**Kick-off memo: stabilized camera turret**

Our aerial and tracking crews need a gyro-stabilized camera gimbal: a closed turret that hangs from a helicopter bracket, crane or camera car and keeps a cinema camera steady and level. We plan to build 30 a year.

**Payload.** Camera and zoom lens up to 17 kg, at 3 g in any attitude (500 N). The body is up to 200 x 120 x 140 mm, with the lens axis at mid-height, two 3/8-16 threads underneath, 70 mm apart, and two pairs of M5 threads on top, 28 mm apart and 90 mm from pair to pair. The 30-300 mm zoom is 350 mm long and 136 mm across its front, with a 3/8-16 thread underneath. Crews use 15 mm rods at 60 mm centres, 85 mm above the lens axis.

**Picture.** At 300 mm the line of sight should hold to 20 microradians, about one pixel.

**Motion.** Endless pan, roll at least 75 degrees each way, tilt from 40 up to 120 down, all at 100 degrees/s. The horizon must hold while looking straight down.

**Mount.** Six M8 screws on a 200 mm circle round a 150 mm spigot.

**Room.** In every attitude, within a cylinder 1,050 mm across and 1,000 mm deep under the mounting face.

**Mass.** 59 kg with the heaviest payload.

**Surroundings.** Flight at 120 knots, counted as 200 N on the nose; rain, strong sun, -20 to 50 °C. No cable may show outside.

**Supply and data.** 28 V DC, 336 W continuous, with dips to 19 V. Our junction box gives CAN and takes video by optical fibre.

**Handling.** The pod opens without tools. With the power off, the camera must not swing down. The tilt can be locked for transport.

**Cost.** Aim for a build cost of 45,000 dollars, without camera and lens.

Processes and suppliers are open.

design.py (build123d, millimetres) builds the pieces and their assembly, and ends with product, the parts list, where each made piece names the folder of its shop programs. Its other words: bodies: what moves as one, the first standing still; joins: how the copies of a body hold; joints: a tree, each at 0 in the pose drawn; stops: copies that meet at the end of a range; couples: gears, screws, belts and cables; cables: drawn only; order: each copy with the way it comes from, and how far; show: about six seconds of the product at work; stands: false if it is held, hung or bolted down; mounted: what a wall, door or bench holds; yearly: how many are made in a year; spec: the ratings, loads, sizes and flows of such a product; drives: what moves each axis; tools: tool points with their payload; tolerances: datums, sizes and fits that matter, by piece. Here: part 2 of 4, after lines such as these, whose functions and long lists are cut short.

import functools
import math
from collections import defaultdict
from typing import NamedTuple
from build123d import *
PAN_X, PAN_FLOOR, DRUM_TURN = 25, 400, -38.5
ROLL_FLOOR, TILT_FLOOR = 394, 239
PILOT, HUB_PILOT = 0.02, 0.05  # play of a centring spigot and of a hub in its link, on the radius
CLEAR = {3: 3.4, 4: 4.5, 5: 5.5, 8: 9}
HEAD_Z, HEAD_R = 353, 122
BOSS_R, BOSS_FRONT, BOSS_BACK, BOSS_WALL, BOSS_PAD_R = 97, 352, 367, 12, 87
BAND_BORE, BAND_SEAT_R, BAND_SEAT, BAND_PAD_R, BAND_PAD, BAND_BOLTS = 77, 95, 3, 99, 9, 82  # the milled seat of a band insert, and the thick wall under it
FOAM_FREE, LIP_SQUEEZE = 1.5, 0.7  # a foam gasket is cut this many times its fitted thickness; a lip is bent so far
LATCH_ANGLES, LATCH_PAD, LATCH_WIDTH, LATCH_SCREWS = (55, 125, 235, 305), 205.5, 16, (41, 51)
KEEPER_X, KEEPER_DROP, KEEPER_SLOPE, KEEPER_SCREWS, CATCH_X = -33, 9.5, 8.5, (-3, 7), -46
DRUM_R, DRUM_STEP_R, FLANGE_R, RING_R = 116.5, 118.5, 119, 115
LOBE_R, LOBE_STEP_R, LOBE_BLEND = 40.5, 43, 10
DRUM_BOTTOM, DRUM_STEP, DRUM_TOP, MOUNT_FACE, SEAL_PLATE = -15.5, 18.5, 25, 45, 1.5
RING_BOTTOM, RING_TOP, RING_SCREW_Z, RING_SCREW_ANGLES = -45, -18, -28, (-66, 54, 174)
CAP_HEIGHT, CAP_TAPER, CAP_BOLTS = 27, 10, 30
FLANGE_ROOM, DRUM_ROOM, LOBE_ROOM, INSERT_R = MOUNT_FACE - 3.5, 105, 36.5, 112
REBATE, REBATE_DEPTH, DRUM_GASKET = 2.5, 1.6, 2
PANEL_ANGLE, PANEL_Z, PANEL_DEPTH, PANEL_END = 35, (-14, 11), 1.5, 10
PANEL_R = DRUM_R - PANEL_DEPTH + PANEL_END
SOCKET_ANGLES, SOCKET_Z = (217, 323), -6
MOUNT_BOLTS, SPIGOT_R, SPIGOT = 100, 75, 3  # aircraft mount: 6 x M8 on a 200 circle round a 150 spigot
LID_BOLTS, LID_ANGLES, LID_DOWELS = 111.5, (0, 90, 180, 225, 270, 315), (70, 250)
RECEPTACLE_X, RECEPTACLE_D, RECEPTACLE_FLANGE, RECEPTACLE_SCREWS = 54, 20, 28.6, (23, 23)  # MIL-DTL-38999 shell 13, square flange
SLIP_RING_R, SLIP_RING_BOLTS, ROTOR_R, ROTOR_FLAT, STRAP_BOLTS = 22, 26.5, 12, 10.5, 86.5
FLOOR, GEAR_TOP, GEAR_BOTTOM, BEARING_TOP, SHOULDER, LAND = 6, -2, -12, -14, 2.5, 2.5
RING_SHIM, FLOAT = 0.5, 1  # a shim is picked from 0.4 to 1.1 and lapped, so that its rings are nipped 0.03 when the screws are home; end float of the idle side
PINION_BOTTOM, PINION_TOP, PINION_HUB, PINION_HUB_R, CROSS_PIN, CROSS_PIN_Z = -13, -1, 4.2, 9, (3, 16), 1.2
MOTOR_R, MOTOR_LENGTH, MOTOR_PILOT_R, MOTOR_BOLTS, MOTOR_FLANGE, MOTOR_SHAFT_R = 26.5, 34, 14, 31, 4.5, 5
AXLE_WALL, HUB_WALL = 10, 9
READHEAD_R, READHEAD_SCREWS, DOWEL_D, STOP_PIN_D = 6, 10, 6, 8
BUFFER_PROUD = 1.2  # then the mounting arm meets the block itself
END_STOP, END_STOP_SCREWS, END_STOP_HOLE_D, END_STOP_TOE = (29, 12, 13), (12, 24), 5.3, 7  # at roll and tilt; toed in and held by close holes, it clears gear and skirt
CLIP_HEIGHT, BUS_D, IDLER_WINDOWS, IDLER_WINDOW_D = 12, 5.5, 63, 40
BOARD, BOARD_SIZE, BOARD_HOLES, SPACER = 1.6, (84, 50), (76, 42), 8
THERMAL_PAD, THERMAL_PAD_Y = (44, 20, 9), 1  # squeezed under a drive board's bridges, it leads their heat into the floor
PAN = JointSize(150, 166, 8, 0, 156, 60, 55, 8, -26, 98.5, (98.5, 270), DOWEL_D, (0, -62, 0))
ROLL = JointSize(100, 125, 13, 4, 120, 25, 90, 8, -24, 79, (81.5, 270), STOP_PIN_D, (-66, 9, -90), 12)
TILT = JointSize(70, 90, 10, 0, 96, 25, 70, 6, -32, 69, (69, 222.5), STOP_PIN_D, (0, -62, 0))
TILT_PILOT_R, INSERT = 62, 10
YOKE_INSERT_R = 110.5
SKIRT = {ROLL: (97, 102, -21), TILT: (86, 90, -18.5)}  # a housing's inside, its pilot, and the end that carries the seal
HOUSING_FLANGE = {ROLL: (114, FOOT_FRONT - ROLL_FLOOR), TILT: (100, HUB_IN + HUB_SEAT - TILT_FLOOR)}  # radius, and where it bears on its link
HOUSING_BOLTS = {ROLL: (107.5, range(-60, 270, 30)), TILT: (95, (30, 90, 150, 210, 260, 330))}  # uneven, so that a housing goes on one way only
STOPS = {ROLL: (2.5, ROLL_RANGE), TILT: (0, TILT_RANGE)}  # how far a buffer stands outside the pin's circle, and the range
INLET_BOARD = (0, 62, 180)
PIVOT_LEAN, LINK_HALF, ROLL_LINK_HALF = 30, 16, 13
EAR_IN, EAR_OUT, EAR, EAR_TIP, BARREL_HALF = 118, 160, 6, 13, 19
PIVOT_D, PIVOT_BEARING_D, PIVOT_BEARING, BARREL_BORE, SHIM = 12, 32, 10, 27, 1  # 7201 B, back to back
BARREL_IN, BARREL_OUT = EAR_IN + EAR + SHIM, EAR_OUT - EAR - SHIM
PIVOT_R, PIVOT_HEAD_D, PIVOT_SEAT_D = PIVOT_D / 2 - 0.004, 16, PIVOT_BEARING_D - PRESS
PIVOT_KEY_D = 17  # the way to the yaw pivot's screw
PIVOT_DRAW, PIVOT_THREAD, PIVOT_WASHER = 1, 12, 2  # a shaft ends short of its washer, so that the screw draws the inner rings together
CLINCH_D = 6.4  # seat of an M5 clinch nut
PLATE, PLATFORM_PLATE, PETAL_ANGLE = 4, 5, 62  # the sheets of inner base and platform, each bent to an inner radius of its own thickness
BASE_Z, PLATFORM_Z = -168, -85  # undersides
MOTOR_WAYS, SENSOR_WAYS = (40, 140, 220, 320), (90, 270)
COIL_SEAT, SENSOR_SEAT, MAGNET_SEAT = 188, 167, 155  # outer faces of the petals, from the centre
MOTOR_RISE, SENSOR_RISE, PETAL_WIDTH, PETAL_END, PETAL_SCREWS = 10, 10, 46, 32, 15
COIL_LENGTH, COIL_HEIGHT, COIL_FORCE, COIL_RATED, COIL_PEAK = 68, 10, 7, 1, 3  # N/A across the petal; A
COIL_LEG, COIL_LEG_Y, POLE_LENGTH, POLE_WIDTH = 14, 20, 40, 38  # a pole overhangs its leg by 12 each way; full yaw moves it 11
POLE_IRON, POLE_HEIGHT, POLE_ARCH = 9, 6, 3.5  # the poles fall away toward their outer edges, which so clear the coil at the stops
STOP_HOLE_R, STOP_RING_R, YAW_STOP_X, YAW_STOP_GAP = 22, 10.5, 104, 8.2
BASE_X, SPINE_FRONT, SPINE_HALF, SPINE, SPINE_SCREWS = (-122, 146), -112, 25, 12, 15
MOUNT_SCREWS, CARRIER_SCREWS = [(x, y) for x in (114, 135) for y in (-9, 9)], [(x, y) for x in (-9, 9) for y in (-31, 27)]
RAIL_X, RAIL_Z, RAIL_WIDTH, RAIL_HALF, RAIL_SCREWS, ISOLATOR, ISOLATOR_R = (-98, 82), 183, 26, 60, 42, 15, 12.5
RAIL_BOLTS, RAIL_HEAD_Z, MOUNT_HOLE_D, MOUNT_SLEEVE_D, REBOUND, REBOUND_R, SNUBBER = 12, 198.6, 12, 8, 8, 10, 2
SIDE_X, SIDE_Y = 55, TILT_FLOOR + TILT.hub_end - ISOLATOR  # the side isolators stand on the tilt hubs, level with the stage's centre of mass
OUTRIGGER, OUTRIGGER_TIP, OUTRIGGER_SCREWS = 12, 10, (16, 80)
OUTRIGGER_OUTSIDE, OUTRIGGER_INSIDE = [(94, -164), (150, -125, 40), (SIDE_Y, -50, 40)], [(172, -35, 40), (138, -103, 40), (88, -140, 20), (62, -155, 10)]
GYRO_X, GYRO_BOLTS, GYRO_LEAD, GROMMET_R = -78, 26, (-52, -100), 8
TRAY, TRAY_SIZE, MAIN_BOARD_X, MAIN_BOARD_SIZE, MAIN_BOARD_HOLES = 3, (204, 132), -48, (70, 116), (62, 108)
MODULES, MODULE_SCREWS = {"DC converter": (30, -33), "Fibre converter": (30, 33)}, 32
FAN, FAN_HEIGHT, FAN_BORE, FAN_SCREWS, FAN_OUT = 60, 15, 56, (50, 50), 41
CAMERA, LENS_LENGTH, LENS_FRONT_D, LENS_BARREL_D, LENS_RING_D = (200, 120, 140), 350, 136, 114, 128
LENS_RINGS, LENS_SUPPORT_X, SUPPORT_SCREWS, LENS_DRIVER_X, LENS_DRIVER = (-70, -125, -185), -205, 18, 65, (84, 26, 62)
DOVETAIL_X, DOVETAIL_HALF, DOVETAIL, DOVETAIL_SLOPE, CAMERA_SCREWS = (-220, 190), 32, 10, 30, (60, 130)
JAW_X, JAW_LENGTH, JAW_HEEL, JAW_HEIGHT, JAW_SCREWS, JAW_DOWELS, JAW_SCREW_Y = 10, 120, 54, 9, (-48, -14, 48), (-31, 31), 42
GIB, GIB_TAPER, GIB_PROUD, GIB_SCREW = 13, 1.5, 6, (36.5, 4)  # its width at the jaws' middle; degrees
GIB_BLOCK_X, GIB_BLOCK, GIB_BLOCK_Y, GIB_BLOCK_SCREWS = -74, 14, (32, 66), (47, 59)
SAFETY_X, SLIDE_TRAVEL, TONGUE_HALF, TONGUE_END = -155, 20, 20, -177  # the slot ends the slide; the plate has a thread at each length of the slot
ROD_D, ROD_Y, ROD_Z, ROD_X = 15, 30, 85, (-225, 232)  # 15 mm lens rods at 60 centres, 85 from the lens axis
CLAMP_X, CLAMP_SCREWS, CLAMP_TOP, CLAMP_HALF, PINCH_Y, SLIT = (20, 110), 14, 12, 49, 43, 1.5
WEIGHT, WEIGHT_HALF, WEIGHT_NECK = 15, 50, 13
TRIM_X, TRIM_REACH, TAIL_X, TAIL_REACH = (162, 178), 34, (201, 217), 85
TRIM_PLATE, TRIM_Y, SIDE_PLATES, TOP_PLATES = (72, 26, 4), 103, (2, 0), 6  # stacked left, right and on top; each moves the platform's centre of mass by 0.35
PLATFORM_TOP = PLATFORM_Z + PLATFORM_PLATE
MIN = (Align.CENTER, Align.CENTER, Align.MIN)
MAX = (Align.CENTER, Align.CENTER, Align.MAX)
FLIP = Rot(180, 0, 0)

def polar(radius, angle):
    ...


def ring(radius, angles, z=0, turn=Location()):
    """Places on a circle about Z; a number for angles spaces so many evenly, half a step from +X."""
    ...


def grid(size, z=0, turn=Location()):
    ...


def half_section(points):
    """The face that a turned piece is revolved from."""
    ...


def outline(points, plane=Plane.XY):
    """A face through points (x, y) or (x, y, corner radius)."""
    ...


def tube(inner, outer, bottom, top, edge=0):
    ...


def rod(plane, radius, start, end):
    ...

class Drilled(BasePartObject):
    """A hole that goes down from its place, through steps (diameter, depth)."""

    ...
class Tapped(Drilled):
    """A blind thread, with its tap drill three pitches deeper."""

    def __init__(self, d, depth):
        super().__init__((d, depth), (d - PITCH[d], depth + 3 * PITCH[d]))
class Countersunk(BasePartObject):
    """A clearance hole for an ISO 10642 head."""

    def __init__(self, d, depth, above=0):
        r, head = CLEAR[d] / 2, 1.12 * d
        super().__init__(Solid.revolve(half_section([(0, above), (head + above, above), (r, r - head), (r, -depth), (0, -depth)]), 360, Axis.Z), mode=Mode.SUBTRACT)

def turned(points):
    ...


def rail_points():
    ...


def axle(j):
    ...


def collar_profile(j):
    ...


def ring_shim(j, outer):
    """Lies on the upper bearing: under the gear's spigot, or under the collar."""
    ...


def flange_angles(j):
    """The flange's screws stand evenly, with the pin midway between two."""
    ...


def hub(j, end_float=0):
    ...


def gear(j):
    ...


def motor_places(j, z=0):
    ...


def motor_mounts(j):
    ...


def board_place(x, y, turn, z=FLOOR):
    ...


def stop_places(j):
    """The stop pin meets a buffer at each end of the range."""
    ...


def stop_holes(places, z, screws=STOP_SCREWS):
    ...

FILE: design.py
def drill_floor(j, driven=True):
    """The holes that every joint's floor has; called inside its BuildPart."""
    with Locations(FLIP):
        Drilled((j.bore + 2 * LAND, 1))
    with Locations(*ring(j.axle_bolts, j.screws, j.floor)):
        Drilled((CLEAR[5], j.floor))
    if not driven:
        return
    with Locations(*motor_places(j, FLOOR)):
        Drilled((2 * MOTOR_PILOT_R, FLOOR + (1 - PINION_BOTTOM if j is ROLL else 0)))
    with Locations(*(mount * hole for mount in motor_mounts(j) for hole in ring(MOTOR_BOLTS, (0, 180)))):
        Tapped(4, 7)
    with Locations((j.track, 0, FLOOR)):
        Drilled((2 * READHEAD_R + 0.2, FLOOR))
    with Locations(*((j.track, y, FLOOR) for y in (-READHEAD_SCREWS, READHEAD_SCREWS))):
        Drilled((3, FLOOR))
    with Locations(*(board_place(*j.board, j.floor) * p for p in grid(BOARD_HOLES))):
        Tapped(3, 6)
    if j in STOPS:
        with Locations(*stop_holes(stop_places(j), j.floor, END_STOP_SCREWS)):
            Drilled((END_STOP_HOLE_D, j.floor))


def housing_profile(j):
    """The roll housing goes in from the pod's side, a tilt housing from the cover's; each has a pilot, and a flange for its screws."""
    (inside, pilot, end), (flange, seat), bore = SKIRT[j], HOUSING_FLANGE[j], j.bore / 2 - AXLE_WALL
    pilot -= HUB_PILOT
    rim = [(flange, end, 0.5), (flange, seat, 0.3), (pilot, seat), (pilot, j.floor, 1)] if j is ROLL else [(pilot, end, 0.3), (pilot, seat), (flange, seat, 0.5), (flange, j.floor, 0.5)]
    return [(bore, j.floor, 1), (bore, 1), (j.bore / 2 + LAND, 1), (j.bore / 2 + LAND, 0), (inside, 0), (inside, end, 0.3), *rim]


def floor_pockets(j):
    """The room of both motors and the readhead in a thick floor."""
    with BuildSketch() as pockets:
        with Locations(*(Pos(0, 0, -FLOOR) * mount for mount in motor_mounts(j))):
            Circle(MOTOR_R + 0.5)
            SlotOverall(2 * MOTOR_BOLTS + 11, 11)
        with Locations((j.track, 0)):
            RectangleRounded(2 * READHEAD_R + 6, 2 * READHEAD_SCREWS + 11, 5.5)
    return pockets.sketch


def housing_bolts(j):
    return ring(*HOUSING_BOLTS[j], *((SKIRT[j][2], FLIP) if j is ROLL else (j.floor,)))


def housing(j, driven=True):
    with BuildPart() as piece:
        revolve(half_section(housing_profile(j)), Axis.Z)
        if j.floor > FLOOR:
            extrude(Plane.XY.offset(FLOOR) * floor_pockets(j), amount=j.floor - FLOOR, dir=(0, 0, 1), mode=Mode.SUBTRACT)
        drill_floor(j, driven)
        with Locations(*housing_bolts(j)):
            Countersunk(5, HOUSING_FLANGE[j][1] - SKIRT[j][2]) if j is ROLL else Drilled((CLEAR[5], j.floor - HOUSING_FLANGE[j][1]))
        if not driven:
            with Locations(*ring(IDLER_WINDOWS, range(0, 360, 60), FLOOR)):
                Drilled((IDLER_WINDOW_D, FLOOR))
    return piece.part


def insert_profile(j):
    """The ring between a link and its hub. At pan and roll the hub's screws go through it into the link; at tilt it has screws of its own."""
    if j is PAN:
        head, r, top = HEAD_Z - PAN_FLOOR, INSERT_R, DRUM_BOTTOM - 5
        return [(j.hub_r, j.seat, 0.5), (j.hub_r, head, 0.5), (RING_R, head), (RING_R, RING_BOTTOM), (r, RING_BOTTOM), (r, top, 0.5), (r - 5, top), (r - 5, j.seat)]
    if j is ROLL:
        return tube(j.hub_r + 0.2, YOKE_INSERT_R, BOSS_BACK - ROLL_FLOOR, j.seat)
    face, body, pilot = j.seat + INSERT, BAND_BORE - 0.5, BAND_SEAT_R - HUB_PILOT
    return [(TILT_PILOT_R, face, 0.5), (TILT_PILOT_R, j.seat, 1), (body, j.seat, 0.5), (body, face - BAND_SEAT), (pilot, face - BAND_SEAT, 0.5), (pilot, face, 0.3)]


def insert(j):
    turn = FLIP if j is TILT else Location()
    with BuildPart() as piece:
        revolve(half_section(insert_profile(j)), Axis.Z)
        with Locations(*ring(j.bolts, flange_angles(j), j.seat, turn)):
            Drilled((5 if j is TILT else CLEAR[5], 25))
        with Locations(*ring(j.pin[0], j.pin[1:], j.seat, turn)):
            Drilled((j.pin_d + (0.4 if j is ROLL else 0.1), 25))
        if j is PAN:
            with Locations(*ring(INSERT_R, RING_SCREW_ANGLES, RING_SCREW_Z, Rot(0, 90, 0))):
                Tapped(3, 6)
        if j is TILT:
            with Locations(*ring(BAND_BOLTS, 8, j.seat + INSERT)):
                Countersunk(4, BAND_SEAT)
    return piece.part


def spacer_profile(outer):
    radii = (ROLL.outer / 2 - LAND, ROLL.outer / 2 - 0.05) if outer else (ROLL.bore / 2 + 0.05, ROLL.bore / 2 + LAND)
    return tube(*radii, BEARING_TOP - ROLL.width - ROLL.gap, BEARING_TOP - ROLL.width, 0.3)


def make_pan_axle():
    return axle(PAN)


def make_pan_collar():
    return turned(collar_profile(PAN))


def make_pan_hub():
    return hub(PAN)


def make_pan_gear():
    return gear(PAN)


def make_roll_axle():
    return axle(ROLL)


def make_roll_collar():
    return turned(collar_profile(ROLL))


def make_roll_hub():
    return hub(ROLL)


def make_roll_gear():
    return gear(ROLL)


def make_tilt_axle():
    return axle(TILT)


def make_tilt_collar():
    return turned(collar_profile(TILT))


def make_tilt_hub():
    return hub(TILT)


def make_idler_hub():
    return hub(TILT, FLOAT)


def make_tilt_gear():
    return gear(TILT)


def make_head_insert():
    return insert(PAN)


def make_yoke_insert():
    return insert(ROLL)


def make_band_insert():
    return insert(TILT)


def make_roll_housing():
    return housing(ROLL)


def make_tilt_housing():
    return housing(TILT)


def make_idler_housing():
    return housing(TILT, driven=False)


def make_pan_inner_shim():
    return ring_shim(PAN, False)


def make_pan_outer_shim():
    return ring_shim(PAN, True)


def make_roll_inner_shim():
    return ring_shim(ROLL, False)


def make_roll_outer_shim():
    return ring_shim(ROLL, True)


def make_tilt_inner_shim():
    return ring_shim(TILT, False)


def make_tilt_outer_shim():
    return ring_shim(TILT, True)


def make_inner_spacer():
    return turned(spacer_profile(False))


def make_outer_spacer():
    return turned(spacer_profile(True))


# ---------------------------------------------------------------- Pan drum


def lobed(radius, lobe, blend=LOBE_BLEND):
    """The drum's outline: a circle with a lobe round each motor."""
    with BuildSketch() as plan:
        Circle(radius)
        with Locations(*(polar(PAN.centres, a) for a in PAN.motor_angles)):
            Circle(lobe)
        centres = [polar(PAN.centres, a) for a in PAN.motor_angles]
        fillet([v for v in plan.vertices() if math.isclose(math.hypot(v.X, v.Y), radius)
                and any(math.isclose(math.dist((v.X, v.Y), c), lobe) for c in centres)], blend)
    return plan.sketch


def panel_slot():
    """The recessed panel on the drum's front, as a disc cutter leaves it."""
    with BuildSketch() as slot:
        SlotArc(Edge.make_three_point_arc(*(polar(PANEL_R, 270 + a) for a in (-PANEL_ANGLE, 0, PANEL_ANGLE))), 2 * PANEL_END)
    return slot.sketch


def cap_holes(z, turn=Location()):
    return ring(CAP_BOLTS, (-35, 35), z, turn)


def drum_room(grow=0):
    return lobed(DRUM_ROOM + grow, LOBE_ROOM + grow, LOBE_BLEND - grow)


def make_pan_housing():
    with BuildPart() as drum:
        extrude(Plane.XY.offset(DRUM_BOTTOM) * lobed(DRUM_R, LOBE_R), amount=DRUM_STEP - DRUM_BOTTOM)
        extrude(Plane.XY.offset(DRUM_STEP) * lobed(DRUM_STEP_R, LOBE_STEP_R - 0.5), amount=DRUM_TOP - DRUM_STEP)
        extrude(Plane.XY.offset(FLOOR) * drum_room(), amount=DRUM_TOP, mode=Mode.SUBTRACT)
        extrude(Plane.XY.offset(DRUM_TOP) * drum_room(REBATE), amount=-REBATE_DEPTH, mode=Mode.SUBTRACT)
        extrude(lobed(104, 24.5), amount=DRUM_BOTTOM, mode=Mode.SUBTRACT)
        extrude(Plane.XY.offset(PANEL_Z[0]) * panel_slot(), amount=PANEL_Z[1] - PANEL_Z[0], dir=(0, 0, 1), mode=Mode.SUBTRACT)
        drill_floor(PAN)
        with Locations((0, 0, FLOOR)):
            Drilled((2 * SLIP_RING_R + 0.2, FLOOR))
        with Locations(*ring(SLIP_RING_BOLTS, 3, FLOOR), *(board_place(*INLET_BOARD) * p for p in grid(BOARD_HOLES))):
            Drilled((3, FLOOR))
        with Locations(*ring(LID_BOLTS, LID_ANGLES, DRUM_TOP)):
            Tapped(5, 10)
        with Locations(*ring(LID_BOLTS, LID_DOWELS, DRUM_TOP)):
            Drilled((DOWEL_D, 8))
        with Locations(*(motor * hole for motor in motor_places(PAN) for hole in cap_holes(DRUM_BOTTOM, FLIP))):
            Tapped(4, 9)
        with Locations(*ring(DRUM_R, SOCKET_ANGLES, SOCKET_Z, Rot(0, 90, 0))):  # blind sockets
            Drilled((18, 1.2), (8.2, 9))
    return drum.part


def make_mounting_flange():
    with BuildPart() as flange:
        extrude(Plane.XY.offset(DRUM_TOP) * lobed(FLANGE_R, LOBE_STEP_R), amount=MOUNT_FACE - DRUM_TOP)
        add(rod(Plane.XY, SPIGOT_R - PILOT, MOUNT_FACE, MOUNT_FACE + SPIGOT))
        extrude(Plane.XY.offset(DRUM_TOP) * lobed(90, 33), amount=FLANGE_ROOM - DRUM_TOP, mode=Mode.SUBTRACT)
        with Locations(*ring(MOUNT_BOLTS, range(0, 360, 60), MOUNT_FACE)):
            Tapped(8, 13)
        with Locations(*ring(LID_BOLTS, LID_ANGLES, MOUNT_FACE)):
            Drilled((9.5, 8), (CLEAR[5], MOUNT_FACE - DRUM_TOP))
        with Locations(*ring(LID_BOLTS, LID_DOWELS, DRUM_TOP, FLIP)):
            Drilled((DOWEL_D + 0.1, 8))
        with Locations(*ring(RECEPTACLE_X, (0, 180), MOUNT_FACE + SPIGOT)):
            Drilled((RECEPTACLE_D + 0.2, 10))
            with Locations(*grid(RECEPTACLE_SCREWS)):
                Drilled((3, 10))
    return flange.part


def make_drum_gasket():
    with BuildPart() as gasket:
        with BuildSketch():
            add(drum_room(REBATE - 0.2))
            add(drum_room(), mode=Mode.SUBTRACT)
        extrude(amount=DRUM_GASKET)
    return gasket.part


def make_seal_plate():
    with BuildPart() as plate:
        with BuildSketch():
            add(lobed(DRUM_R - 0.5, LOBE_R - 0.5))
            Circle(INSERT_R - 5.5, mode=Mode.SUBTRACT)
            with Locations(*(motor * hole for motor in motor_places(PAN) for hole in cap_holes(0))):
                Circle(CLEAR[4] / 2, mode=Mode.SUBTRACT)
        extrude(amount=SEAL_PLATE)
    return plate.part


def make_lobe_cap():
    """Hangs under a lobe, outside the pan ring; drawn about its motor."""
    with BuildPart() as cap:
        revolve(half_section([(0, 0), (LOBE_R, 0), (LOBE_R, CAP_TAPER - CAP_HEIGHT), (LOBE_R - CAP_TAPER * math.tan(math.radians(30)), -CAP_HEIGHT), (0, -CAP_HEIGHT)]), Axis.Z)
        with BuildSketch():
            with Locations((-PAN.centres, 0)):
                Circle(RING_R + 1.5)
            with Locations((5, 0)):
                Rectangle(100, 100, align=(Align.MAX, Align.CENTER))
        extrude(amount=-CAP_HEIGHT, mode=Mode.SUBTRACT)
        with Locations(*cap_holes(-CAP_HEIGHT, FLIP)):
            Drilled((7.5, CAP_HEIGHT - 11), (CLEAR[4], CAP_HEIGHT))
    return cap.part


def pan_ring_profile():
    return tube(INSERT_R + 0.1, RING_R, RING_BOTTOM, RING_TOP, 0.4)


def make_pan_ring():
    with BuildPart() as band:
        revolve(half_section(pan_ring_profile()), Axis.Z)
        with Locations(*ring(RING_R, RING_SCREW_ANGLES, RING_SCREW_Z, Rot(0, 90, 0))):
            Countersunk(3, 4)
    return band.part


def make_rotor_strap():
    """Turns the slip ring's rotor with the arm, by its flat."""
    with BuildPart() as strap:
        with BuildSketch():
            SlotOverall(2 * STRAP_BOLTS + 9, 14)
            Circle(ROTOR_R + 8)
            with BuildSketch(mode=Mode.SUBTRACT):
                Circle(ROTOR_R + 0.1)
                split(bisect_by=Plane.YZ.offset(ROTOR_FLAT + 0.1), keep=Keep.BOTTOM)
            with Locations((-STRAP_BOLTS, 0), (STRAP_BOLTS, 0)):
                Circle(CLEAR[3] / 2, mode=Mode.SUBTRACT)
        extrude(amount=SEAL_PLATE)
    return strap.part


# ---------------------------------------------------------------- Inner stage

ROLL_RAY = Vector(polar(1, PIVOT_LEAN)[1], 0, -polar(1, PIVOT_LEAN)[0])
PITCH_RAY = Vector(0, polar(1, PIVOT_LEAN)[1], -polar(1, PIVOT_LEAN)[0])
YAW_RAY = Vector(0, 0, -1)


def on_ray(angle, points):
    """Points given along a pivot's ray and across it, for a ray at that angle in the sketch."""
    c, s = polar(1, angle)
    return [(along * c - side * s, along * s + side * c, *radius) for along, side, *radius in points]


def fork(depth):
    """Both ears of a clevis that opens toward the positive side."""
    return [(EAR_OUT, EAR_TIP), (EAR_OUT - EAR, EAR_TIP), (EAR_OUT - EAR, -depth, 5), (EAR_IN + EAR, -depth, 5), (EAR_IN + EAR, EAR_TIP), (EAR_IN, EAR_TIP)]


def ray_hole(angle, along):
    return Rot(0, 0, angle) * Pos(along, 0, 0) * Rot(0, -90, 0)


def drill_fork(angle, side=1):
    """The shaft's bore through both ears, and the set screw that holds it; called inside the BuildPart."""
    with Locations(ray_hole(angle, EAR_IN)):
        Drilled((PIVOT_D, EAR_OUT - EAR_IN))
    with Locations(ray_hole(angle, EAR_OUT) * FLIP):
        Drilled((PIVOT_HEAD_D, EAR))
    with Locations(Rot(0, 0, angle) * Pos(EAR_OUT - EAR / 2, side * EAR_TIP, 0) * Rot(-90 * side, 0, 0)):
        Drilled((3, EAR_TIP - 3))


def seat_bearings(angle):
    """A bearing's seat at each end; called inside the BuildPart."""
    with Locations(ray_hole(angle, BARREL_IN), ray_hole(angle, BARREL_OUT) * FLIP):
        Drilled((PIVOT_SEAT_D, PIVOT_BEARING), (BARREL_BORE, BARREL_OUT - BARREL_IN))


def make_mounting_arm():
    """Carries the first pivot; its top stands between the platform's two buffers."""
    angle, foot = PIVOT_LEAN - 90, BASE_Z + PLATE
    ears = on_ray(angle, [(along, -side, *radius) for along, side, *radius in [(EAR_OUT, -16, 5), *fork(30), (EAR_IN, -30)]])
    with BuildPart() as arm:
        extrude(outline([*ears, (YAW_STOP_X + 9, ears[-1][1], 5), (144, foot + 14, 5), (144, foot), (105, foot)]), amount=LINK_HALF, both=True)
        drill_fork(angle, -1)
        with Locations(*(Pos(x, foot, y) * Rot(90, 0, 0) for x, y in MOUNT_SCREWS)):
            Tapped(5, 10)
    return arm.part


def make_roll_link():
    angle = ROLL_RAY.get_angle(PITCH_RAY)
    ears, (c, s) = on_ray(angle, [(EAR_OUT, -56, 5), *fork(48)]), polar(1, angle)
    knee = (BARREL_IN, (EAR_IN - BARREL_IN * c) / s, 8)
    with BuildPart() as link:
        extrude(outline([knee, (BARREL_IN, -BARREL_HALF), (BARREL_OUT, -BARREL_HALF), (BARREL_OUT, 34, 5), *ears]), amount=ROLL_LINK_HALF, both=True)
        with Locations(((BARREL_IN + BARREL_OUT) / 2, 0)):
            Box(BARREL_OUT - BARREL_IN, 2 * BARREL_HALF, 2 * BARREL_HALF)
        seat_bearings(0)
        drill_fork(angle)
    return link.part


def make_pitch_link():
    end = [(BARREL_IN, BARREL_HALF), (BARREL_IN, -BARREL_HALF), (BARREL_OUT, -BARREL_HALF)]
    other = on_ray(PIVOT_LEAN, [(along, -side) for along, side in end[::-1]])
    back = polar(BARREL_OUT / polar(1, PIVOT_LEAN / 2)[0], PIVOT_LEAN / 2)
    with BuildPart() as link:
        extrude(outline([*end, (*back, 20), *other, (*polar(BARREL_IN + 13, PIVOT_LEAN / 2), 8)]), amount=BARREL_HALF, both=True)
        seat_bearings(0)
        seat_bearings(PIVOT_LEAN)
    return link.part


def make_carrier():
    top = -PLATFORM_Z
    with BuildPart() as carrier:
        extrude(outline([(top, -42), (EAR_OUT, -42, 14), *fork(27)[:-1], (top + 10, EAR_TIP, 5), (top + 10, 35), (top, 35)]), amount=LINK_HALF, both=True)
        with Locations(ray_hole(0, top)):
            Drilled((PIVOT_KEY_D, EAR_IN - top))
        drill_fork(0)
        for x, y in CARRIER_SCREWS:
            with Locations(Pos(top, y, x) * Rot(0, -90, 0)):
                Drilled((5, 10)) if y > 0 else Tapped(5, 10)
    return carrier.part


def pivot_shaft_profile(stop):
    """The head slides in the outer ear and bears on an inner ring; the yaw shaft goes on as the stop pin."""
    end, head = EAR_IN + PIVOT_DRAW, PIVOT_HEAD_D / 2 - 0.005
    pin = [(3, EAR_OUT), (3, -BASE_Z, 0.5), (0, -BASE_Z)] if stop else [(0, EAR_OUT)]
    return [(0, end), (PIVOT_R, end, 0.8), (PIVOT_R, BARREL_OUT), (head, BARREL_OUT, 0.5), (head, EAR_OUT, 0.3), *pin]


def pivot_shaft(stop):
    with BuildPart() as shaft:
        revolve(half_section(pivot_shaft_profile(stop)), Axis.Z)
        with Locations(Pos(0, 0, EAR_IN + PIVOT_DRAW) * FLIP):
            Tapped(5, PIVOT_THREAD)
    return shaft.part


def make_pivot_shaft():
    return pivot_shaft(False)


def make_yaw_shaft():
    return pivot_shaft(True)


def pivot_spacer_profile():
    """Between the inner rings, lapped 0.01 shorter than the barrel's land, which sets the preload; its rib keeps it centred until the shaft is in."""
    bore, rib, start, end = PIVOT_D / 2 + 0.05, BARREL_BORE / 2 - 0.2, BARREL_IN + PIVOT_BEARING, BARREL_OUT - PIVOT_BEARING
    return [(bore, start, 0.5), (9, start), (9, start + 3), (rib, start + 3), (rib, end - 3), (9, end - 3), (9, end), (bore, end, 0.5)]


def make_pivot_spacer():
    return turned(pivot_spacer_profile())


def petal_place(way, seat, rise=0):
    """On a petal, z toward the centre and x up the petal."""
    return Rot(0, 0, way) * Rot(0, -PETAL_ANGLE, 0) * Pos(rise, 0, -seat)


def bend_start(z, seat, plate):
    """How far from the middle a plate at z begins to bend up into a petal."""
    c, s = polar(1, PETAL_ANGLE)
    return (seat + z * c) / s - 2 * plate * math.tan(math.radians(PETAL_ANGLE / 2))


def petal(way, z, seat, plate=PLATE):
    start, (c, s) = bend_start(z, seat, plate), polar(1, PETAL_ANGLE)
    arc = lambda r, a: (start + polar(r, a - 90)[0], z + 2 * plate + polar(r, a - 90)[1])
    tip = lambda depth: (depth * s + PETAL_END * c, PETAL_END * s - depth * c)
    with BuildPart() as piece:
        with BuildSketch(Plane.XZ.rotated((0, 0, way))):
            with BuildLine():
                for r in (plate, 2 * plate):
                    ThreePointArc(*(arc(r, a) for a in (0, PETAL_ANGLE / 2, PETAL_ANGLE)))
                Line(arc(plate, 0), arc(2 * plate, 0))
                Polyline(arc(plate, PETAL_ANGLE), tip(seat - plate), tip(seat), arc(2 * plate, PETAL_ANGLE))
            make_face()
        extrude(amount=PETAL_WIDTH / 2, both=True)
    return piece.part


def octagon(z, seats, front, back, plate=PLATE):
    """A plate's flat middle, with a side under each petal."""
    with BuildSketch() as plan:
        with Locations(((front + back) / 2, 0)):
            Rectangle(back - front, 400)
        for way, seat in seats.items():
            split(bisect_by=Plane((*polar(bend_start(z, seat, plate), way), 0), z_dir=(*polar(1, way), 0)), keep=Keep.BOTTOM)
    return plan.sketch


BASE_SEATS = {**dict.fromkeys(MOTOR_WAYS, COIL_SEAT), **dict.fromkeys(SENSOR_WAYS, SENSOR_SEAT)}
PLATFORM_SEATS = dict.fromkeys(MOTOR_WAYS + SENSOR_WAYS, MAGNET_SEAT)


def spine_points():
    return [(x, y) for x in RAIL_X for y in (-SPINE_SCREWS, SPINE_SCREWS)]


def outrigger_points(*which):
    """The screws of the outrigger: 0 through the spine, 1 near the base's edge."""
    return [(SIDE_X, side * OUTRIGGER_SCREWS[k]) for k in which for side in (-1, 1)]

def make_outrigger():
    """Crosses the inner base and rises on both sides to the isolators on the tilt hubs."""
    half = [*OUTRIGGER_OUTSIDE, (SIDE_Y, ISOLATOR_R, 1), (SIDE_Y - OUTRIGGER_TIP, ISOLATOR_R, 3), (SIDE_Y - OUTRIGGER_TIP, -ISOLATOR_R), *OUTRIGGER_INSIDE]
    with BuildPart() as frame:
        extrude(outline(half + [(-y, *rest) for y, *rest in half[::-1]]), amount=OUTRIGGER / 2, both=True)
        with Locations(*(Pos(side * SIDE_Y, 0, 0) * Rot(0, 90 * side, 0) for side in (-1, 1))):
            Drilled((CLEAR[5], OUTRIGGER_TIP))
        with Locations(*(Pos(y, BASE_Z + PLATE, 0) * Rot(90, 0, 0) for _, y in outrigger_points(0))):
            Drilled((5, 12))
        with Locations(*(Pos(y, BASE_Z + PLATE, 0) * Rot(90, 0, 0) for _, y in outrigger_points(1))):
            Tapped(5, 10)
    return frame.part


def make_spine():
    """Lies under the inner base, and takes the mounting arm's moment to the isolators."""
    with BuildPart() as spine:
        with BuildSketch():
            with Locations(((SPINE_FRONT + BASE_X[1]) / 2, 0)):
                RectangleRounded(BASE_X[1] - SPINE_FRONT, 2 * SPINE_HALF, 6)
        extrude(amount=-SPINE)
        Drilled((2 * STOP_RING_R + 5, 2))
        with Locations(*spine_points()):
            Drilled((5, SPINE))
        with Locations(*(Pos(x, y, -SPINE) * FLIP for x, y in MOUNT_SCREWS + outrigger_points(0))):
            Drilled((9.5, 5), (CLEAR[5], SPINE))
    return spine.part


def base_plan():
    with BuildSketch() as plan:
        add(octagon(BASE_Z, BASE_SEATS, *BASE_X))
        Circle(STOP_HOLE_R, mode=Mode.SUBTRACT)
        with Locations((-38, -40), (-38, 40)):
            Circle(25, mode=Mode.SUBTRACT)
        with Locations(*rail_points()):
            Circle(MOUNT_HOLE_D / 2, mode=Mode.SUBTRACT)
        with Locations(*spine_points(), *MOUNT_SCREWS, *outrigger_points(0, 1)):
            Circle(CLEAR[5] / 2, mode=Mode.SUBTRACT)
    return plan.sketch


def platform_plan():
    with BuildSketch() as plan:
        add(octagon(PLATFORM_Z, PLATFORM_SEATS, -128, 128, PLATFORM_PLATE))
        with Locations((85, 0)):
            RectangleRounded(72, 56, 4, mode=Mode.SUBTRACT)
        with Locations((TONGUE_END, 0)):
            RectangleRounded(70, 2 * TONGUE_HALF, 8, align=(Align.MIN, Align.CENTER))
        with Locations((SAFETY_X, 0)):
            SlotCenterToCenter(SLIDE_TRAVEL, CLEAR[5], mode=Mode.SUBTRACT)
        with Locations(*rail_points()):  # the driver reaches the base mounts through these
            Circle(6, mode=Mode.SUBTRACT)
        with Locations(GYRO_LEAD):
            Circle(GROMMET_R, mode=Mode.SUBTRACT)
    return plan.sketch


def petal_holes(seat, plate=PLATE):
    return [petal_place(way, seat - plate, MOTOR_RISE) * Pos(0, y, 0) for way in MOTOR_WAYS for y in (-PETAL_SCREWS, PETAL_SCREWS)]


def make_inner_base():
    with BuildPart() as base:
        extrude(Plane.XY.offset(BASE_Z) * base_plan(), amount=PLATE)
        add([petal(way, BASE_Z, seat) for way, seat in BASE_SEATS.items()])
        with Locations(*petal_holes(COIL_SEAT)):
            Drilled((CLEAR[4], PLATE))
    return base.part


GIB_AT = Pos(JAW_X, DOVETAIL_HALF + GIB) * Rot(0, 0, GIB_TAPER) * Pos(0, -DOVETAIL_HALF)  # the far jaw, set off by the gib
JAWS = [Pos(JAW_X, 0) * Rot(0, 0, 180), GIB_AT]


def jaw_holes(along, z, turn=Location()):
    return [jaw * Pos(x, JAW_SCREW_Y, z) * turn for jaw in JAWS for x in along]


def clinch_places(z, turn=Location()):
    return jaw_holes(JAW_SCREWS, z, turn) + grid((2 * CLAMP_SCREWS, 2 * TRIM_Y), z, turn) + [Pos(GIB_BLOCK_X, y, z) * turn for y in GIB_BLOCK_SCREWS]


YAW_STOPS = [Pos(YAW_STOP_X, side * (LINK_HALF + YAW_STOP_GAP + BUFFER_PROUD), PLATFORM_Z) * Rot(0, 0, 90 * side) for side in (-1, 1)]


def make_platform():
    with BuildPart() as platform:
        extrude(Plane.XY.offset(PLATFORM_Z) * platform_plan(), amount=PLATFORM_PLATE)
        add([petal(way, PLATFORM_Z, seat, PLATFORM_PLATE) for way, seat in PLATFORM_SEATS.items()])
        with Locations(*petal_holes(MAGNET_SEAT, PLATFORM_PLATE)):
            Drilled((CLEAR[4], PLATFORM_PLATE))
        with Locations(*((x, y, PLATFORM_TOP) for x, y in CARRIER_SCREWS)):
            Countersunk(5, PLATFORM_PLATE)
        with Locations((GYRO_X, 0)), Locations(*ring(GYRO_BOLTS, 4, PLATFORM_TOP)):
            Countersunk(4, PLATFORM_PLATE)
        with Locations(*stop_holes(YAW_STOPS, PLATFORM_PLATE)):
            Countersunk(4, PLATFORM_PLATE)
        with Locations(*clinch_places(PLATFORM_TOP)):
            Drilled((CLINCH_D, PLATFORM_PLATE))
        with Locations(*jaw_holes(JAW_DOWELS, PLATFORM_TOP)):
            Drilled((DOWEL_D, PLATFORM_PLATE))
    return platform.part


def make_grommet():
    """Slit, so that it goes round the gyro's lead after its plug has passed."""
    lip, bore = GROMMET_R + 1.5, 3
    return turned([(bore, -1.5, 0.5), (lip, -1.5, 1), (lip, 0), (GROMMET_R, 0), (GROMMET_R, PLATFORM_PLATE), (lip, PLATFORM_PLATE), (lip, PLATFORM_PLATE + 1.5, 1), (bore, PLATFORM_PLATE + 1.5, 0.5)])


def make_stop_ring():
    """Meets the yaw shaft's pin when the platform leans 2.6 degrees."""
    return turned(tube(STOP_RING_R, STOP_HOLE_R - 0.1, 0, PLATE))


def flank(height):
    """Half the dovetail's width at a height over its underside."""
    return DOVETAIL_HALF - height * math.tan(math.radians(DOVETAIL_SLOPE))


def make_dovetail_plate():
    with BuildPart() as plate:
        section = [(-flank(1), 0), (flank(1), 0), (flank(1), 1), (flank(DOVETAIL), DOVETAIL), (-flank(DOVETAIL), DOVETAIL), (-flank(1), 1)]
        extrude(outline(section, Plane.YZ.offset(DOVETAIL_X[0])), amount=DOVETAIL_X[1] - DOVETAIL_X[0])
        with Locations(*(Pos(x, 0, 0) * FLIP for x in (*CAMERA_SCREWS, LENS_SUPPORT_X))):  # 3/8-16 UNC camera screws
            Drilled((17, 5), (10, DOVETAIL))
        with Locations(*(Pos(LENS_SUPPORT_X, y, 0) * FLIP for y in (-SUPPORT_SCREWS, SUPPORT_SCREWS))):
            Countersunk(4, DOVETAIL)
        with Locations(*((SAFETY_X + k * SLIDE_TRAVEL, 0, DOVETAIL) for k in (-1, 0, 1))):
            Drilled((5, DOVETAIL))
        for side in (-1, 1):  # the lead-in
            extrude(outline([(DOVETAIL_X[1], side * (DOVETAIL_HALF - 7)), (DOVETAIL_X[1], side * DOVETAIL_HALF), (DOVETAIL_X[1] - 20, side * DOVETAIL_HALF)]), amount=DOVETAIL, mode=Mode.SUBTRACT)
    return plate.part


def undercut():
    """The face (y, z) of a jaw that lies on a flank."""
    return [(flank(JAW_HEIGHT - 1), JAW_HEIGHT), (flank(JAW_HEIGHT - 1), JAW_HEIGHT - 1), (flank(0), 0)]


def make_jaw():
    """Screwed to the platform; the dowel holes are then drilled and reamed through both."""
    with BuildPart() as jaw:
        extrude(outline([*undercut(), (JAW_HEEL, 0), (JAW_HEEL, JAW_HEIGHT)], Plane.YZ), amount=JAW_LENGTH / 2, both=True)
        with Locations(*((x, JAW_SCREW_Y, JAW_HEIGHT) for x in JAW_SCREWS)):
            Drilled((9.5, 5), (CLEAR[5], JAW_HEIGHT))
        with Locations(*((x, JAW_SCREW_Y, JAW_HEIGHT) for x in JAW_DOWELS)):
            Drilled((DOWEL_D, JAW_HEIGHT))
    return jaw.part


def make_gib():
    """A wedge between the dovetail and the far jaw. Its screw draws it tight from the front; at 0.6 N m the slide holds 1000 N."""
    with BuildPart() as gib:
        back = GIB_AT * Plane.YZ.location * outline([(0, 0), (flank(1), 0), (flank(1), 1), (flank(JAW_HEIGHT - 1), JAW_HEIGHT - 1), (0, JAW_HEIGHT - 1)])
        extrude(back, amount=JAW_LENGTH, both=True)
        land = flank(JAW_HEIGHT - 2)
        front = [(land, JAW_HEIGHT), (land, JAW_HEIGHT - 2), (flank(0), 0), (JAW_HEEL, 0), (JAW_HEEL, JAW_HEIGHT)]
        thin_end = JAW_X - JAW_LENGTH / 2 - GIB_PROUD
        extrude(outline(front, Plane.YZ.offset(thin_end)), amount=JAW_LENGTH, mode=Mode.INTERSECT)
        with Locations(Pos(thin_end, *GIB_SCREW) * Rot(0, -90, 0)):
            Tapped(4, 20)
    return gib.part


def make_gib_block():
    with BuildPart() as block:
        with Locations((0, GIB_BLOCK_Y[0])):
            Box(GIB_BLOCK, GIB_BLOCK_Y[1] - GIB_BLOCK_Y[0], JAW_HEIGHT, align=(Align.CENTER, Align.MIN, Align.MIN))
        fillet(block.edges().filter_by(Axis.Z), 1)
        with Locations(*((0, y, JAW_HEIGHT) for y in GIB_BLOCK_SCREWS)):
            Drilled((9.5, 5), (CLEAR[5], JAW_HEIGHT))
        with Locations(Pos(GIB_BLOCK / 2, *GIB_SCREW) * Rot(0, 90, 0)):
            Drilled((CLEAR[4], GIB_BLOCK))
    return block.part


def make_lens_support():
    foot = -CAMERA[2] / 2
    with BuildPart() as support:
        with BuildSketch():
            with Locations((0, foot)):
                Rectangle(52, 17, align=(Align.CENTER, Align.MIN))
            Circle(LENS_BARREL_D / 2, mode=Mode.SUBTRACT)
        extrude(amount=9, both=True)
        with Locations(*(Pos(y, foot, 0) * Rot(90, 0, 0) for y in (-SUPPORT_SCREWS, SUPPORT_SCREWS))):
            Tapped(4, 8)
        with Locations(Pos(0, foot, 0) * Rot(90, 0, 0)):
            Drilled((10, 17))
    return support.part


def make_rod_clamp():
    """Stands on the camera; a screw across each slit squeezes a rod."""
    foot = CAMERA[2] / 2 - ROD_Z
    with BuildPart() as clamp:
        with BuildSketch():
            add(outline([(-CLAMP_HALF, foot, 2), (CLAMP_HALF, foot, 2), (CLAMP_HALF, CLAMP_TOP, 2), (-CLAMP_HALF, CLAMP_TOP, 2)]))
            with Locations((-ROD_Y, 0), (ROD_Y, 0)):
                Circle(ROD_D / 2, mode=Mode.SUBTRACT)
            with Locations((-CLAMP_HALF, 0), (CLAMP_HALF, 0)):
                Rectangle(2 * (CLAMP_HALF - ROD_Y), SLIT, mode=Mode.SUBTRACT)
        extrude(amount=9, both=True)
        with Locations(*(Pos(y, CLAMP_TOP, 0) * Rot(-90, 0, 0) for y in (-CLAMP_SCREWS, CLAMP_SCREWS))):
            Drilled((9.5, 5), (CLEAR[5], CLAMP_TOP - foot))
        with Locations(*(Pos(y, CLAMP_TOP, 0) * Rot(-90, 0, 0) for y in (-PINCH_Y, PINCH_Y))):
            Drilled((CLEAR[4], CLAMP_TOP), (4, CLAMP_TOP - foot))
    return clamp.part


def rod_weight(reach):
    with BuildPart() as weight:
        extrude(outline([(-WEIGHT_HALF, -WEIGHT_NECK, 8), (WEIGHT_HALF, -WEIGHT_NECK, 8), (WEIGHT_HALF, reach, 16), (-WEIGHT_HALF, reach, 16)]), amount=WEIGHT)
        with Locations((-ROD_Y, 0, WEIGHT), (ROD_Y, 0, WEIGHT)):
            Drilled((ROD_D + 0.2, WEIGHT))
        with Locations(Pos(WEIGHT_HALF, 0, WEIGHT / 2) * Rot(0, 90, 0)):
            Drilled((5, WEIGHT_HALF - ROD_Y - 4))
    return weight.part


def make_trim_plate():
    with BuildPart() as plate:
        with BuildSketch():
            RectangleRounded(*TRIM_PLATE[:2], 3)
            with Locations((-CLAMP_SCREWS, 0), (CLAMP_SCREWS, 0)):
                Circle(CLEAR[5] / 2, mode=Mode.SUBTRACT)
        extrude(amount=TRIM_PLATE[2])
    return plate.part


def make_trim_weight():
    return rod_weight(TRIM_REACH)


def make_tail_weight():
    return rod_weight(TAIL_REACH)


# ---------------------------------------------------------------- Boards, bare; the cables end in their sockets

# Lying sockets: x and y of the mouth, and the way that it faces. Upright ones: x and y.
BUS_SOCKETS = {"in": (-BOARD_SIZE[0] / 2, 0, 180), "out": (BOARD_SIZE[0] / 2, 0, 0)}
INLET_SOCKETS = {"supply": BUS_SOCKETS["in"], "out": BUS_SOCKETS["out"]}
DRIVE_SOCKETS = {**BUS_SOCKETS, **{name: (x, BOARD_SIZE[1] / 2, 90) for name, x in (("motor 1", 18), ("encoder", 0), ("motor 2", -18))}}
MAIN_SOCKETS = {"in": (-8, 50), "out": (15, 50), "gyro": (-27, 0), "sensor 1": (-10, -51), "sensor 2": (-27, 17),
                "coil 1": (28, -37), "coil 2": (-28, -37), "coil 3": (-28, 37), "coil 4": (28, 37)}
PEGS = {"in": 4.7, "out": 4.7, "motor 1": 7.7, "motor 2": 7.7, "supply": 10.7}  # Micro-Fit 3.0: eight ways for the bus, ten for a motor, twelve for the supply


def peg_holes(sockets):
    """A lying power socket has two pegs behind its mouth."""
    return [Pos(x, y) * Rot(0, 0, way) * Pos(-4.6, side * PEGS[name] / 2) for name, (x, y, way) in sockets.items() if name in PEGS for side in (-1, 1)]


def bare_board(size, holes, pegs=()):
    with BuildPart() as board:
        with BuildSketch():
            RectangleRounded(*size, 3)
            with GridLocations(*holes, 2, 2):
                Circle(1.6, mode=Mode.SUBTRACT)
            for peg in pegs:
                add(peg * Face(Wire.make_circle(1.5)), mode=Mode.SUBTRACT)
        extrude(amount=BOARD)
    return board.part


def make_drive_board():
    return bare_board(BOARD_SIZE, BOARD_HOLES, peg_holes(DRIVE_SOCKETS))


def make_inlet_board():
    return bare_board(BOARD_SIZE, BOARD_HOLES, peg_holes(INLET_SOCKETS))


def make_stabilizer_board():
    return bare_board(MAIN_BOARD_SIZE, MAIN_BOARD_HOLES)


# ---------------------------------------------------------------- Bought parts

HEX_KEY = {3: 2.5, 4: 3, 5: 4, 8: 6}
UNC_D, UNC_PITCH = 25.4 * 3 / 8, 25.4 / 16
LENS_FOOT = Pos(-LENS_BARREL_D / 2, 0, -LENS_SUPPORT_X) * Rot(0, -90, 0)


def screw(head, d, length, key, socket):
    """A shank under a head (r, z) that has a hexagon socket."""
    with BuildPart() as piece:
        revolve(half_section([(0, -length), (d / 2, -length, 0.1 * d), *head, (0, head[-1][1])]), Axis.Z)
        with BuildSketch(Plane.XY.offset(head[-1][1])):
            RegularPolygon(key / 2, 6, major_radius=False)
        extrude(amount=-socket, mode=Mode.SUBTRACT)
    return piece.part


def cap_screw(d, length):
    r = {3: 2.75, 4: 3.5, 5: 4.25, 8: 6.5}[d]
    return screw([(d / 2, 0), (r, 0), (r, d, 0.08 * d)], d, length, HEX_KEY[d], 0.55 * d)


def button_screw(d, length):
    r, h = 0.95 * d, 0.55 * d
    return screw([(d / 2, 0), (r, 0), (r, 0.15 * h), (0.9 * r, 0.4 * h), (0.7 * r, 0.75 * h), (0.45 * r, h)], d, length, 0.6 * d, 0.33 * d)


def sunk_screw(d, length):
    return screw([(d / 2, -0.62 * d), (1.12 * d, 0)], d, length, 0.6 * d, 0.4 * d)


def set_screw(d, length):
    return screw([(d / 2, 0)], d, length, d / 2, 0.4 * length)


def camera_screw(length):
    return screw([(UNC_D / 2, 0), (8, 0), (8, 4, 0.5)], UNC_D, length, UNC_D / 2, 2.5)


def nut(d, across_flats, height):
    with BuildPart() as piece:
        with BuildSketch():
            RegularPolygon(across_flats / 2, 6, major_radius=False)
            Circle(d / 2, mode=Mode.SUBTRACT)
        extrude(amount=height)
    return piece.part


def dowel(d, length):
    return turned(tube(0, d / 2, 0, length, 0.1 * d))


def spring_pin(d, length):
    with BuildPart() as pin:
        revolve(half_section(tube(0.3 * d, d / 2, -length / 2, length / 2, 0.2)), Axis.Z)
        Box(d, 0.3, length, align=(Align.MIN, Align.CENTER, Align.CENTER), mode=Mode.SUBTRACT)
    return pin.part


def o_ring(d, cord):
    with BuildPart() as piece:
        Torus((d + cord) / 2, cord / 2)
    return piece.part


def thermal_pad():
    with BuildPart() as pad:
        Box(*THERMAL_PAD, align=MIN)
    return pad.part


def cable_clip(d):
    """The cable runs along x."""
    with BuildPart() as clip:
        Box(14, 14, 2, align=MIN)
        with BuildSketch(Plane.YZ):
            Rectangle(4, CLIP_HEIGHT, align=(Align.CENTER, Align.MIN))
            with Locations((0, CLIP_HEIGHT)):
                Circle(d / 2 + 1.5)
                Circle(d / 2 + 0.2, mode=Mode.SUBTRACT)
        extrude(amount=2, both=True)
    return clip.part


def washer(bore, outside, thickness):
    return turned(tube(bore / 2, outside / 2, 0, thickness))


def rod_cap():
    return screw([(6, 0), (9.5, 0), (9.5, 3, 0.5)], 12, 8, 4, 2.5)


def lens_rod():
    length = ROD_X[1] - ROD_X[0]
    return turned([(4, 0, 0.5), (ROD_D / 2, 0, 0.5), (ROD_D / 2, length, 0.3), (6, length), (6, length - 10), (4, length - 10)])


def fan():
    """Blows toward +z; hub and blades are drawn as one with the frame"""
    with BuildPart() as piece:
        with BuildSketch():
            RectangleRounded(FAN, FAN, 4)
            Circle(FAN_BORE / 2, mode=Mode.SUBTRACT)
            Circle(13)
        extrude(amount=-FAN_HEIGHT)
        with Locations(*ring(FAN_BORE / 2 - 7.5, 7, -FAN_HEIGHT / 2, Rot(40, 0, 0))):
            Box(17, 12, 1)
        with Locations(*grid(FAN_SCREWS)):
            Drilled((4, FAN_HEIGHT))
    return piece.part


def bearing_ring(j, outer):
    """The inner ring carries the row of balls, drawn as a rib that runs in the outer ring's groove."""
    land, w = 0.18 * (j.outer - j.bore), j.width
    race = lambda r, play: [(r, 0), (r, play - 0.3 * w), (j.outer / 2 - 0.7 * land + play, play - 0.3 * w), (j.outer / 2 - 0.7 * land + play, -play - 0.7 * w), (r, -play - 0.7 * w), (r, -w)]
    r = j.outer / 2 if outer else j.bore / 2
    return turned([(r, -w, 0.4), (r, 0, 0.4), *(race(r - land, 0.03) if outer else race(r + land, 0))])


def pivot_ring(outer):
    """The row of balls is a rib that runs in a groove."""
    r, w = PIVOT_BEARING_D / 2, PIVOT_BEARING
    race = lambda land, play: [(land, 0), (land, play - w / 4), (14 + play, play - w / 4), (14 + play, -play - 0.75 * w), (land, -play - 0.75 * w), (land, -w)]
    return turned([(r, -w, 0.4), (r, 0, 0.4), *race(12.4, 0.03)] if outer else [(PIVOT_D / 2, -w, 0.4), (PIVOT_D / 2, 0, 0.4), *race(9.6, 0)])


def face_seal(inner, outer, room):
    """Its back is bonded on, its lip runs on the other link."""
    height = room + LIP_SQUEEZE
    return turned([(inner, 0), (outer, 0), (outer, 0.5 * height), (inner + 1.5, 0.5 * height), (outer, height), (outer - 1.5, height), (inner, 0.55 * height)])


def motor_case(length):
    r = MOTOR_SHAFT_R + 0.05
    with BuildPart() as case:
        revolve(half_section([(r, -1.5), (MOTOR_PILOT_R - PILOT, -1.5, 0.3), (MOTOR_PILOT_R - PILOT, 0), (MOTOR_R, 0, 0.5), (MOTOR_R, 14), (MOTOR_R - 1, 14),
                              (MOTOR_R - 1, 16), (MOTOR_R, 16), (MOTOR_R, length, 2), (0, length), (0, 14.1), (r, 14.1)]), Axis.Z)
        with BuildSketch():
            SlotOverall(2 * MOTOR_BOLTS + 9, 10)
            Circle(MOTOR_PILOT_R, mode=Mode.SUBTRACT)
        extrude(amount=MOTOR_FLANGE)
        with Locations(*ring(MOTOR_BOLTS, (0, 180), MOTOR_FLANGE)):
            Drilled((CLEAR[4], MOTOR_FLANGE))
    return case.part


def motor_shaft():
    with BuildPart() as shaft:
        revolve(half_section(tube(0, MOTOR_SHAFT_R - 0.005, PINION_BOTTOM - FLOOR, 14, 0.4)), Axis.Z)
        with Locations(Pos(MOTOR_SHAFT_R, 0, CROSS_PIN_Z - FLOOR) * Rot(0, 90, 0)):
            Drilled((CROSS_PIN[0], 2 * MOTOR_SHAFT_R))
    return shaft.part


def encoder_ring(j):
    """An unbroken track on a steel carrier, which covers the gear's screws."""
    return turned(tube(j.outer / 2 + PILOT, j.track + 2, GEAR_TOP, GEAR_TOP + 1.2))


def readhead():
    with BuildPart() as head:
        with BuildSketch():
            SlotOverall(2 * READHEAD_SCREWS + 8, 2 * READHEAD_R + 1, rotation=90)
            with Locations((0, -READHEAD_SCREWS), (0, READHEAD_SCREWS)):
                Circle(CLEAR[3] / 2, mode=Mode.SUBTRACT)
        extrude(amount=3)
        Cylinder(READHEAD_R, FLOOR + 0.3, align=MAX)
        Box(8, 9, 7, align=MIN)
    return head.part


def slip_ring_stator():
    with BuildPart() as stator:
        revolve(half_section([(6, 8), (6, 0), (ROTOR_R + 0.3, 0), (ROTOR_R + 0.3, -3), (18, -3), (18, -31.1), (ROTOR_R + 0.1, -31.1), (ROTOR_R + 0.1, -37),
                              (SLIP_RING_R, -37, 1), (SLIP_RING_R, 0), (31, 0), (31, 3), (SLIP_RING_R, 3), (SLIP_RING_R, 8, 1)]), Axis.Z)
        with Locations(*ring(SLIP_RING_BOLTS, 3, 3)):
            Drilled((CLEAR[3], 3))
    return stator.part


def slip_ring_rotor():
    tracks = [point for z in range(-31, -5, 3) for point in ((ROTOR_R, z), (ROTOR_R + 2, z), (ROTOR_R + 2, z + 2), (ROTOR_R, z + 2))]
    with BuildPart() as rotor:
        revolve(half_section([(6, -0.2), (6, -46), (ROTOR_R, -46, 1), *tracks, (ROTOR_R, -0.2)]), Axis.Z)
        with Locations((ROTOR_FLAT, 0, -38)):
            Box(4, 20, 10, align=(Align.MIN, Align.CENTER, Align.MAX), mode=Mode.SUBTRACT)
    return rotor.part


def fibre_joint(rotor):
    if rotor:
        return turned([(0, -50), (3, -50), (3, -46), (5.95, -46), (5.95, -22.1), (2.95, -22.1), (2.95, -12), (0, -12)])
    return turned([(0, -11.9), (3, -11.9), (3, -22), (5.7, -22), (5.7, 0), (5.95, 0), (5.95, 8), (9, 8), (9, 10), (3, 10), (3, 14), (0, 14)])


def receptacle():
    r = RECEPTACLE_D / 2
    with BuildPart() as shell_piece:
        revolve(half_section([(0, -9), (r, -9, 1), (r, 12, 0.5), (r - 2, 12), (r - 2, 4), (0, 4)]), Axis.Z)
        with BuildSketch():
            RectangleRounded(RECEPTACLE_FLANGE, RECEPTACLE_FLANGE, 2.5)
        extrude(amount=3)
        with Locations(*grid(RECEPTACLE_SCREWS, 3)):
            Drilled((CLEAR[3], 3))
    return shell_piece.part


def latch():
    """An over-centre draw latch: base, lever and arched spring hook, drawn closed and as one body"""
    with BuildPart() as piece:
        extrude(outline([(8, 0), (57, 0), (57, 1.5), (50, 8), (58, 10), (66, 13), (65.5, 14.5), (57, 12), (34, 12), (16, 10, 4), (8, 4)], Plane.XZ), amount=LATCH_WIDTH / 2, both=True)
        with Locations((30, 0, 1.5)):
            Box(48, LATCH_WIDTH - 3, 7, align=MIN, mode=Mode.SUBTRACT)
        with Locations(Pos(21, 0, 5.5) * Rot(90, 0, 0)):
            Cylinder(3.2, LATCH_WIDTH + 3)
        with BuildSketch(Plane.XZ):
            with BuildLine():
                ThreePointArc((35, 11), (-5, 10.5), (CATCH_X, -3))
                Polyline((CATCH_X, -3), (CATCH_X, -9), (CATCH_X - 1.5, -9), (CATCH_X - 1.5, -2))
                ThreePointArc((CATCH_X - 1.5, -2), (-5, 12), (35, 13))
                Line((35, 13), (35, 11))
            make_face()
        extrude(amount=LATCH_WIDTH / 2 - 0.5, both=True)
        with Locations(*((x, 0, 15) for x in LATCH_SCREWS)):
            Drilled((6.5, 13.5), (CLEAR[3], 15))
    return piece.part


def keeper():
    """Drawn on its flat; the catch leans so that it stands square to the latch's pull."""
    c, s = polar(1, KEEPER_SLOPE)
    catch = lambda z: ((CATCH_X - KEEPER_X + z * s) / c, z)
    with BuildPart() as piece:
        extrude(outline([catch(0), (12, 0), (12, 3.5), (-7, 5), (-8, 7), catch(7)], Plane.XZ), amount=LATCH_WIDTH / 2, both=True)
        with Locations((4, 0, 1.5)):
            Box(21, LATCH_WIDTH - 3, 10, align=MIN, mode=Mode.SUBTRACT)
        with Locations(*((x, 0, 1.5) for x in KEEPER_SCREWS)):
            Drilled((CLEAR[3], 1.5))
    return piece.part


def coil():
    """Its long sides run up the petal, so that it pushes across it."""
    with BuildPart() as piece:
        with BuildSketch():
            RectangleRounded(COIL_LENGTH + 2, 2 * COIL_LEG_Y + COIL_LEG + 2, 12)
        extrude(amount=COIL_HEIGHT / 2)
        with BuildSketch(Plane.XY.offset(COIL_HEIGHT / 2)):
            RectangleRounded(COIL_LENGTH, 2 * COIL_LEG_Y + COIL_LEG, COIL_LEG + 3)
            RectangleRounded(COIL_LENGTH - 2 * COIL_LEG, 2 * COIL_LEG_Y - COIL_LEG, 3, mode=Mode.SUBTRACT)
        extrude(amount=COIL_HEIGHT / 2)
        with Locations(*(Pos(0, y, 0) * FLIP for y in (-PETAL_SCREWS, PETAL_SCREWS))):
            Drilled((4, 5))
    return piece.part


def magnet():
    with BuildPart() as piece:
        half = COIL_LEG_Y + POLE_WIDTH / 2  # the iron is thickest where the flux crosses from pole to pole
        crown = -POLE_IRON - POLE_HEIGHT
        with BuildSketch(Plane.YZ):
            with BuildLine():
                ThreePointArc((-half, crown + POLE_ARCH), (0, crown), (half, crown + POLE_ARCH))
                Polyline((half, crown + POLE_ARCH), (half, 0), (-half, 0), (-half, crown + POLE_ARCH))
            make_face()
            with Locations((0, crown)):
                Rectangle(2 * COIL_LEG_Y - POLE_WIDTH, 2 * POLE_HEIGHT, mode=Mode.SUBTRACT)
        extrude(amount=POLE_LENGTH / 2, both=True)
        chamfer(piece.edges().filter_by(Axis.X).group_by(Axis.Z)[-1], 2)
        with Locations(*((0, y, 0) for y in (-PETAL_SCREWS, PETAL_SCREWS))):
            Drilled((4, 8))
    return piece.part


def sensor_plate(thickness):
    with BuildPart() as plate:
        Cylinder(16, thickness, align=MIN)
        with Locations((0, 0, thickness)), PolarLocations(0, 4, 0, 180):
            Box(34, 0.8, 0.3, align=MAX, mode=Mode.SUBTRACT)
    return plate.part


def gyro():
    with BuildPart() as block:
        revolve(half_section([(0, 0), (36, 0), (36, -8), (34, -8), (34, -60, 4), (0, -60)]), Axis.Z)
        with Locations((-34, 0, -30)):
            Box(8, 20, 10)
        with Locations(*ring(GYRO_BOLTS, 4)):
            Drilled((4, 9))
    return block.part


def isolator():
    """Two face each other, so that a sideways load always presses one. The steel stud and socket are drawn as one with it"""
    with BuildPart() as bobbin:
        revolve(half_section([(0, -6), (2.5, -6, 0.5), (2.5, 0), (ISOLATOR_R, 0), (ISOLATOR_R, 2), (ISOLATOR_R - 1.5, ISOLATOR / 2),
                              (ISOLATOR_R, ISOLATOR - 2), (ISOLATOR_R, ISOLATOR), (0, ISOLATOR)]), Axis.Z)
        with Locations((0, 0, ISOLATOR)):
            Drilled((5, 7))
    return bobbin.part


def base_mount():
    """With its rebound ring it grips the inner base from both sides, round a bolt; the rubber is only ever pressed."""
    bore, neck = MOUNT_SLEEVE_D / 2, MOUNT_HOLE_D / 2 + 0.1
    return turned([(bore, 0), (ISOLATOR_R, 0), (ISOLATOR_R, ISOLATOR), (neck, ISOLATOR), (neck, ISOLATOR + PLATE), (bore, ISOLATOR + PLATE)])


def module(height):
    with BuildPart() as case:
        with BuildSketch():
            RectangleRounded(2 * MODULE_SCREWS + 8, 54, 3)
            with Locations((-MODULE_SCREWS, 0), (MODULE_SCREWS, 0)):
                Circle(CLEAR[3] / 2, mode=Mode.SUBTRACT)
        extrude(amount=2)
        Box(2 * MODULE_SCREWS - 9, 54, height, align=MIN)
    return case.part


def block(length, width, height):
    with BuildPart() as case:
        Box(length, width, height, align=MIN)
        chamfer(case.edges().group_by(Axis.Z)[-1], 2)
    return case.part


def camera():
    length, width, height = CAMERA
    with BuildPart() as body:
        Box(length, width, height, align=(Align.MIN, Align.CENTER, Align.CENTER))
        chamfer(body.edges().filter_by(Axis.X), 8)
        with Locations(Rot(0, -90, 0)):  # PL mount
            Drilled((54, 12))
        with Locations(*((x, -width / 2, 0) for x in range(120, 180, 8))):
            Box(4, 6, 70, mode=Mode.SUBTRACT)
        with Locations(*(Pos(length, y, -35) * Rot(0, 90, 0) for y in (-30, 0, 30))):  # BNC and power sockets
            Cylinder(6, 10, align=MIN)
        with Locations(*(Pos(x, 0, -height / 2) * FLIP for x in CAMERA_SCREWS)):
            Drilled((UNC_D, 10))
        with Locations(*((x, y, height / 2) for x in CLAMP_X for y in (-CLAMP_SCREWS, CLAMP_SCREWS))):
            Drilled((5, 12))
    return body.part
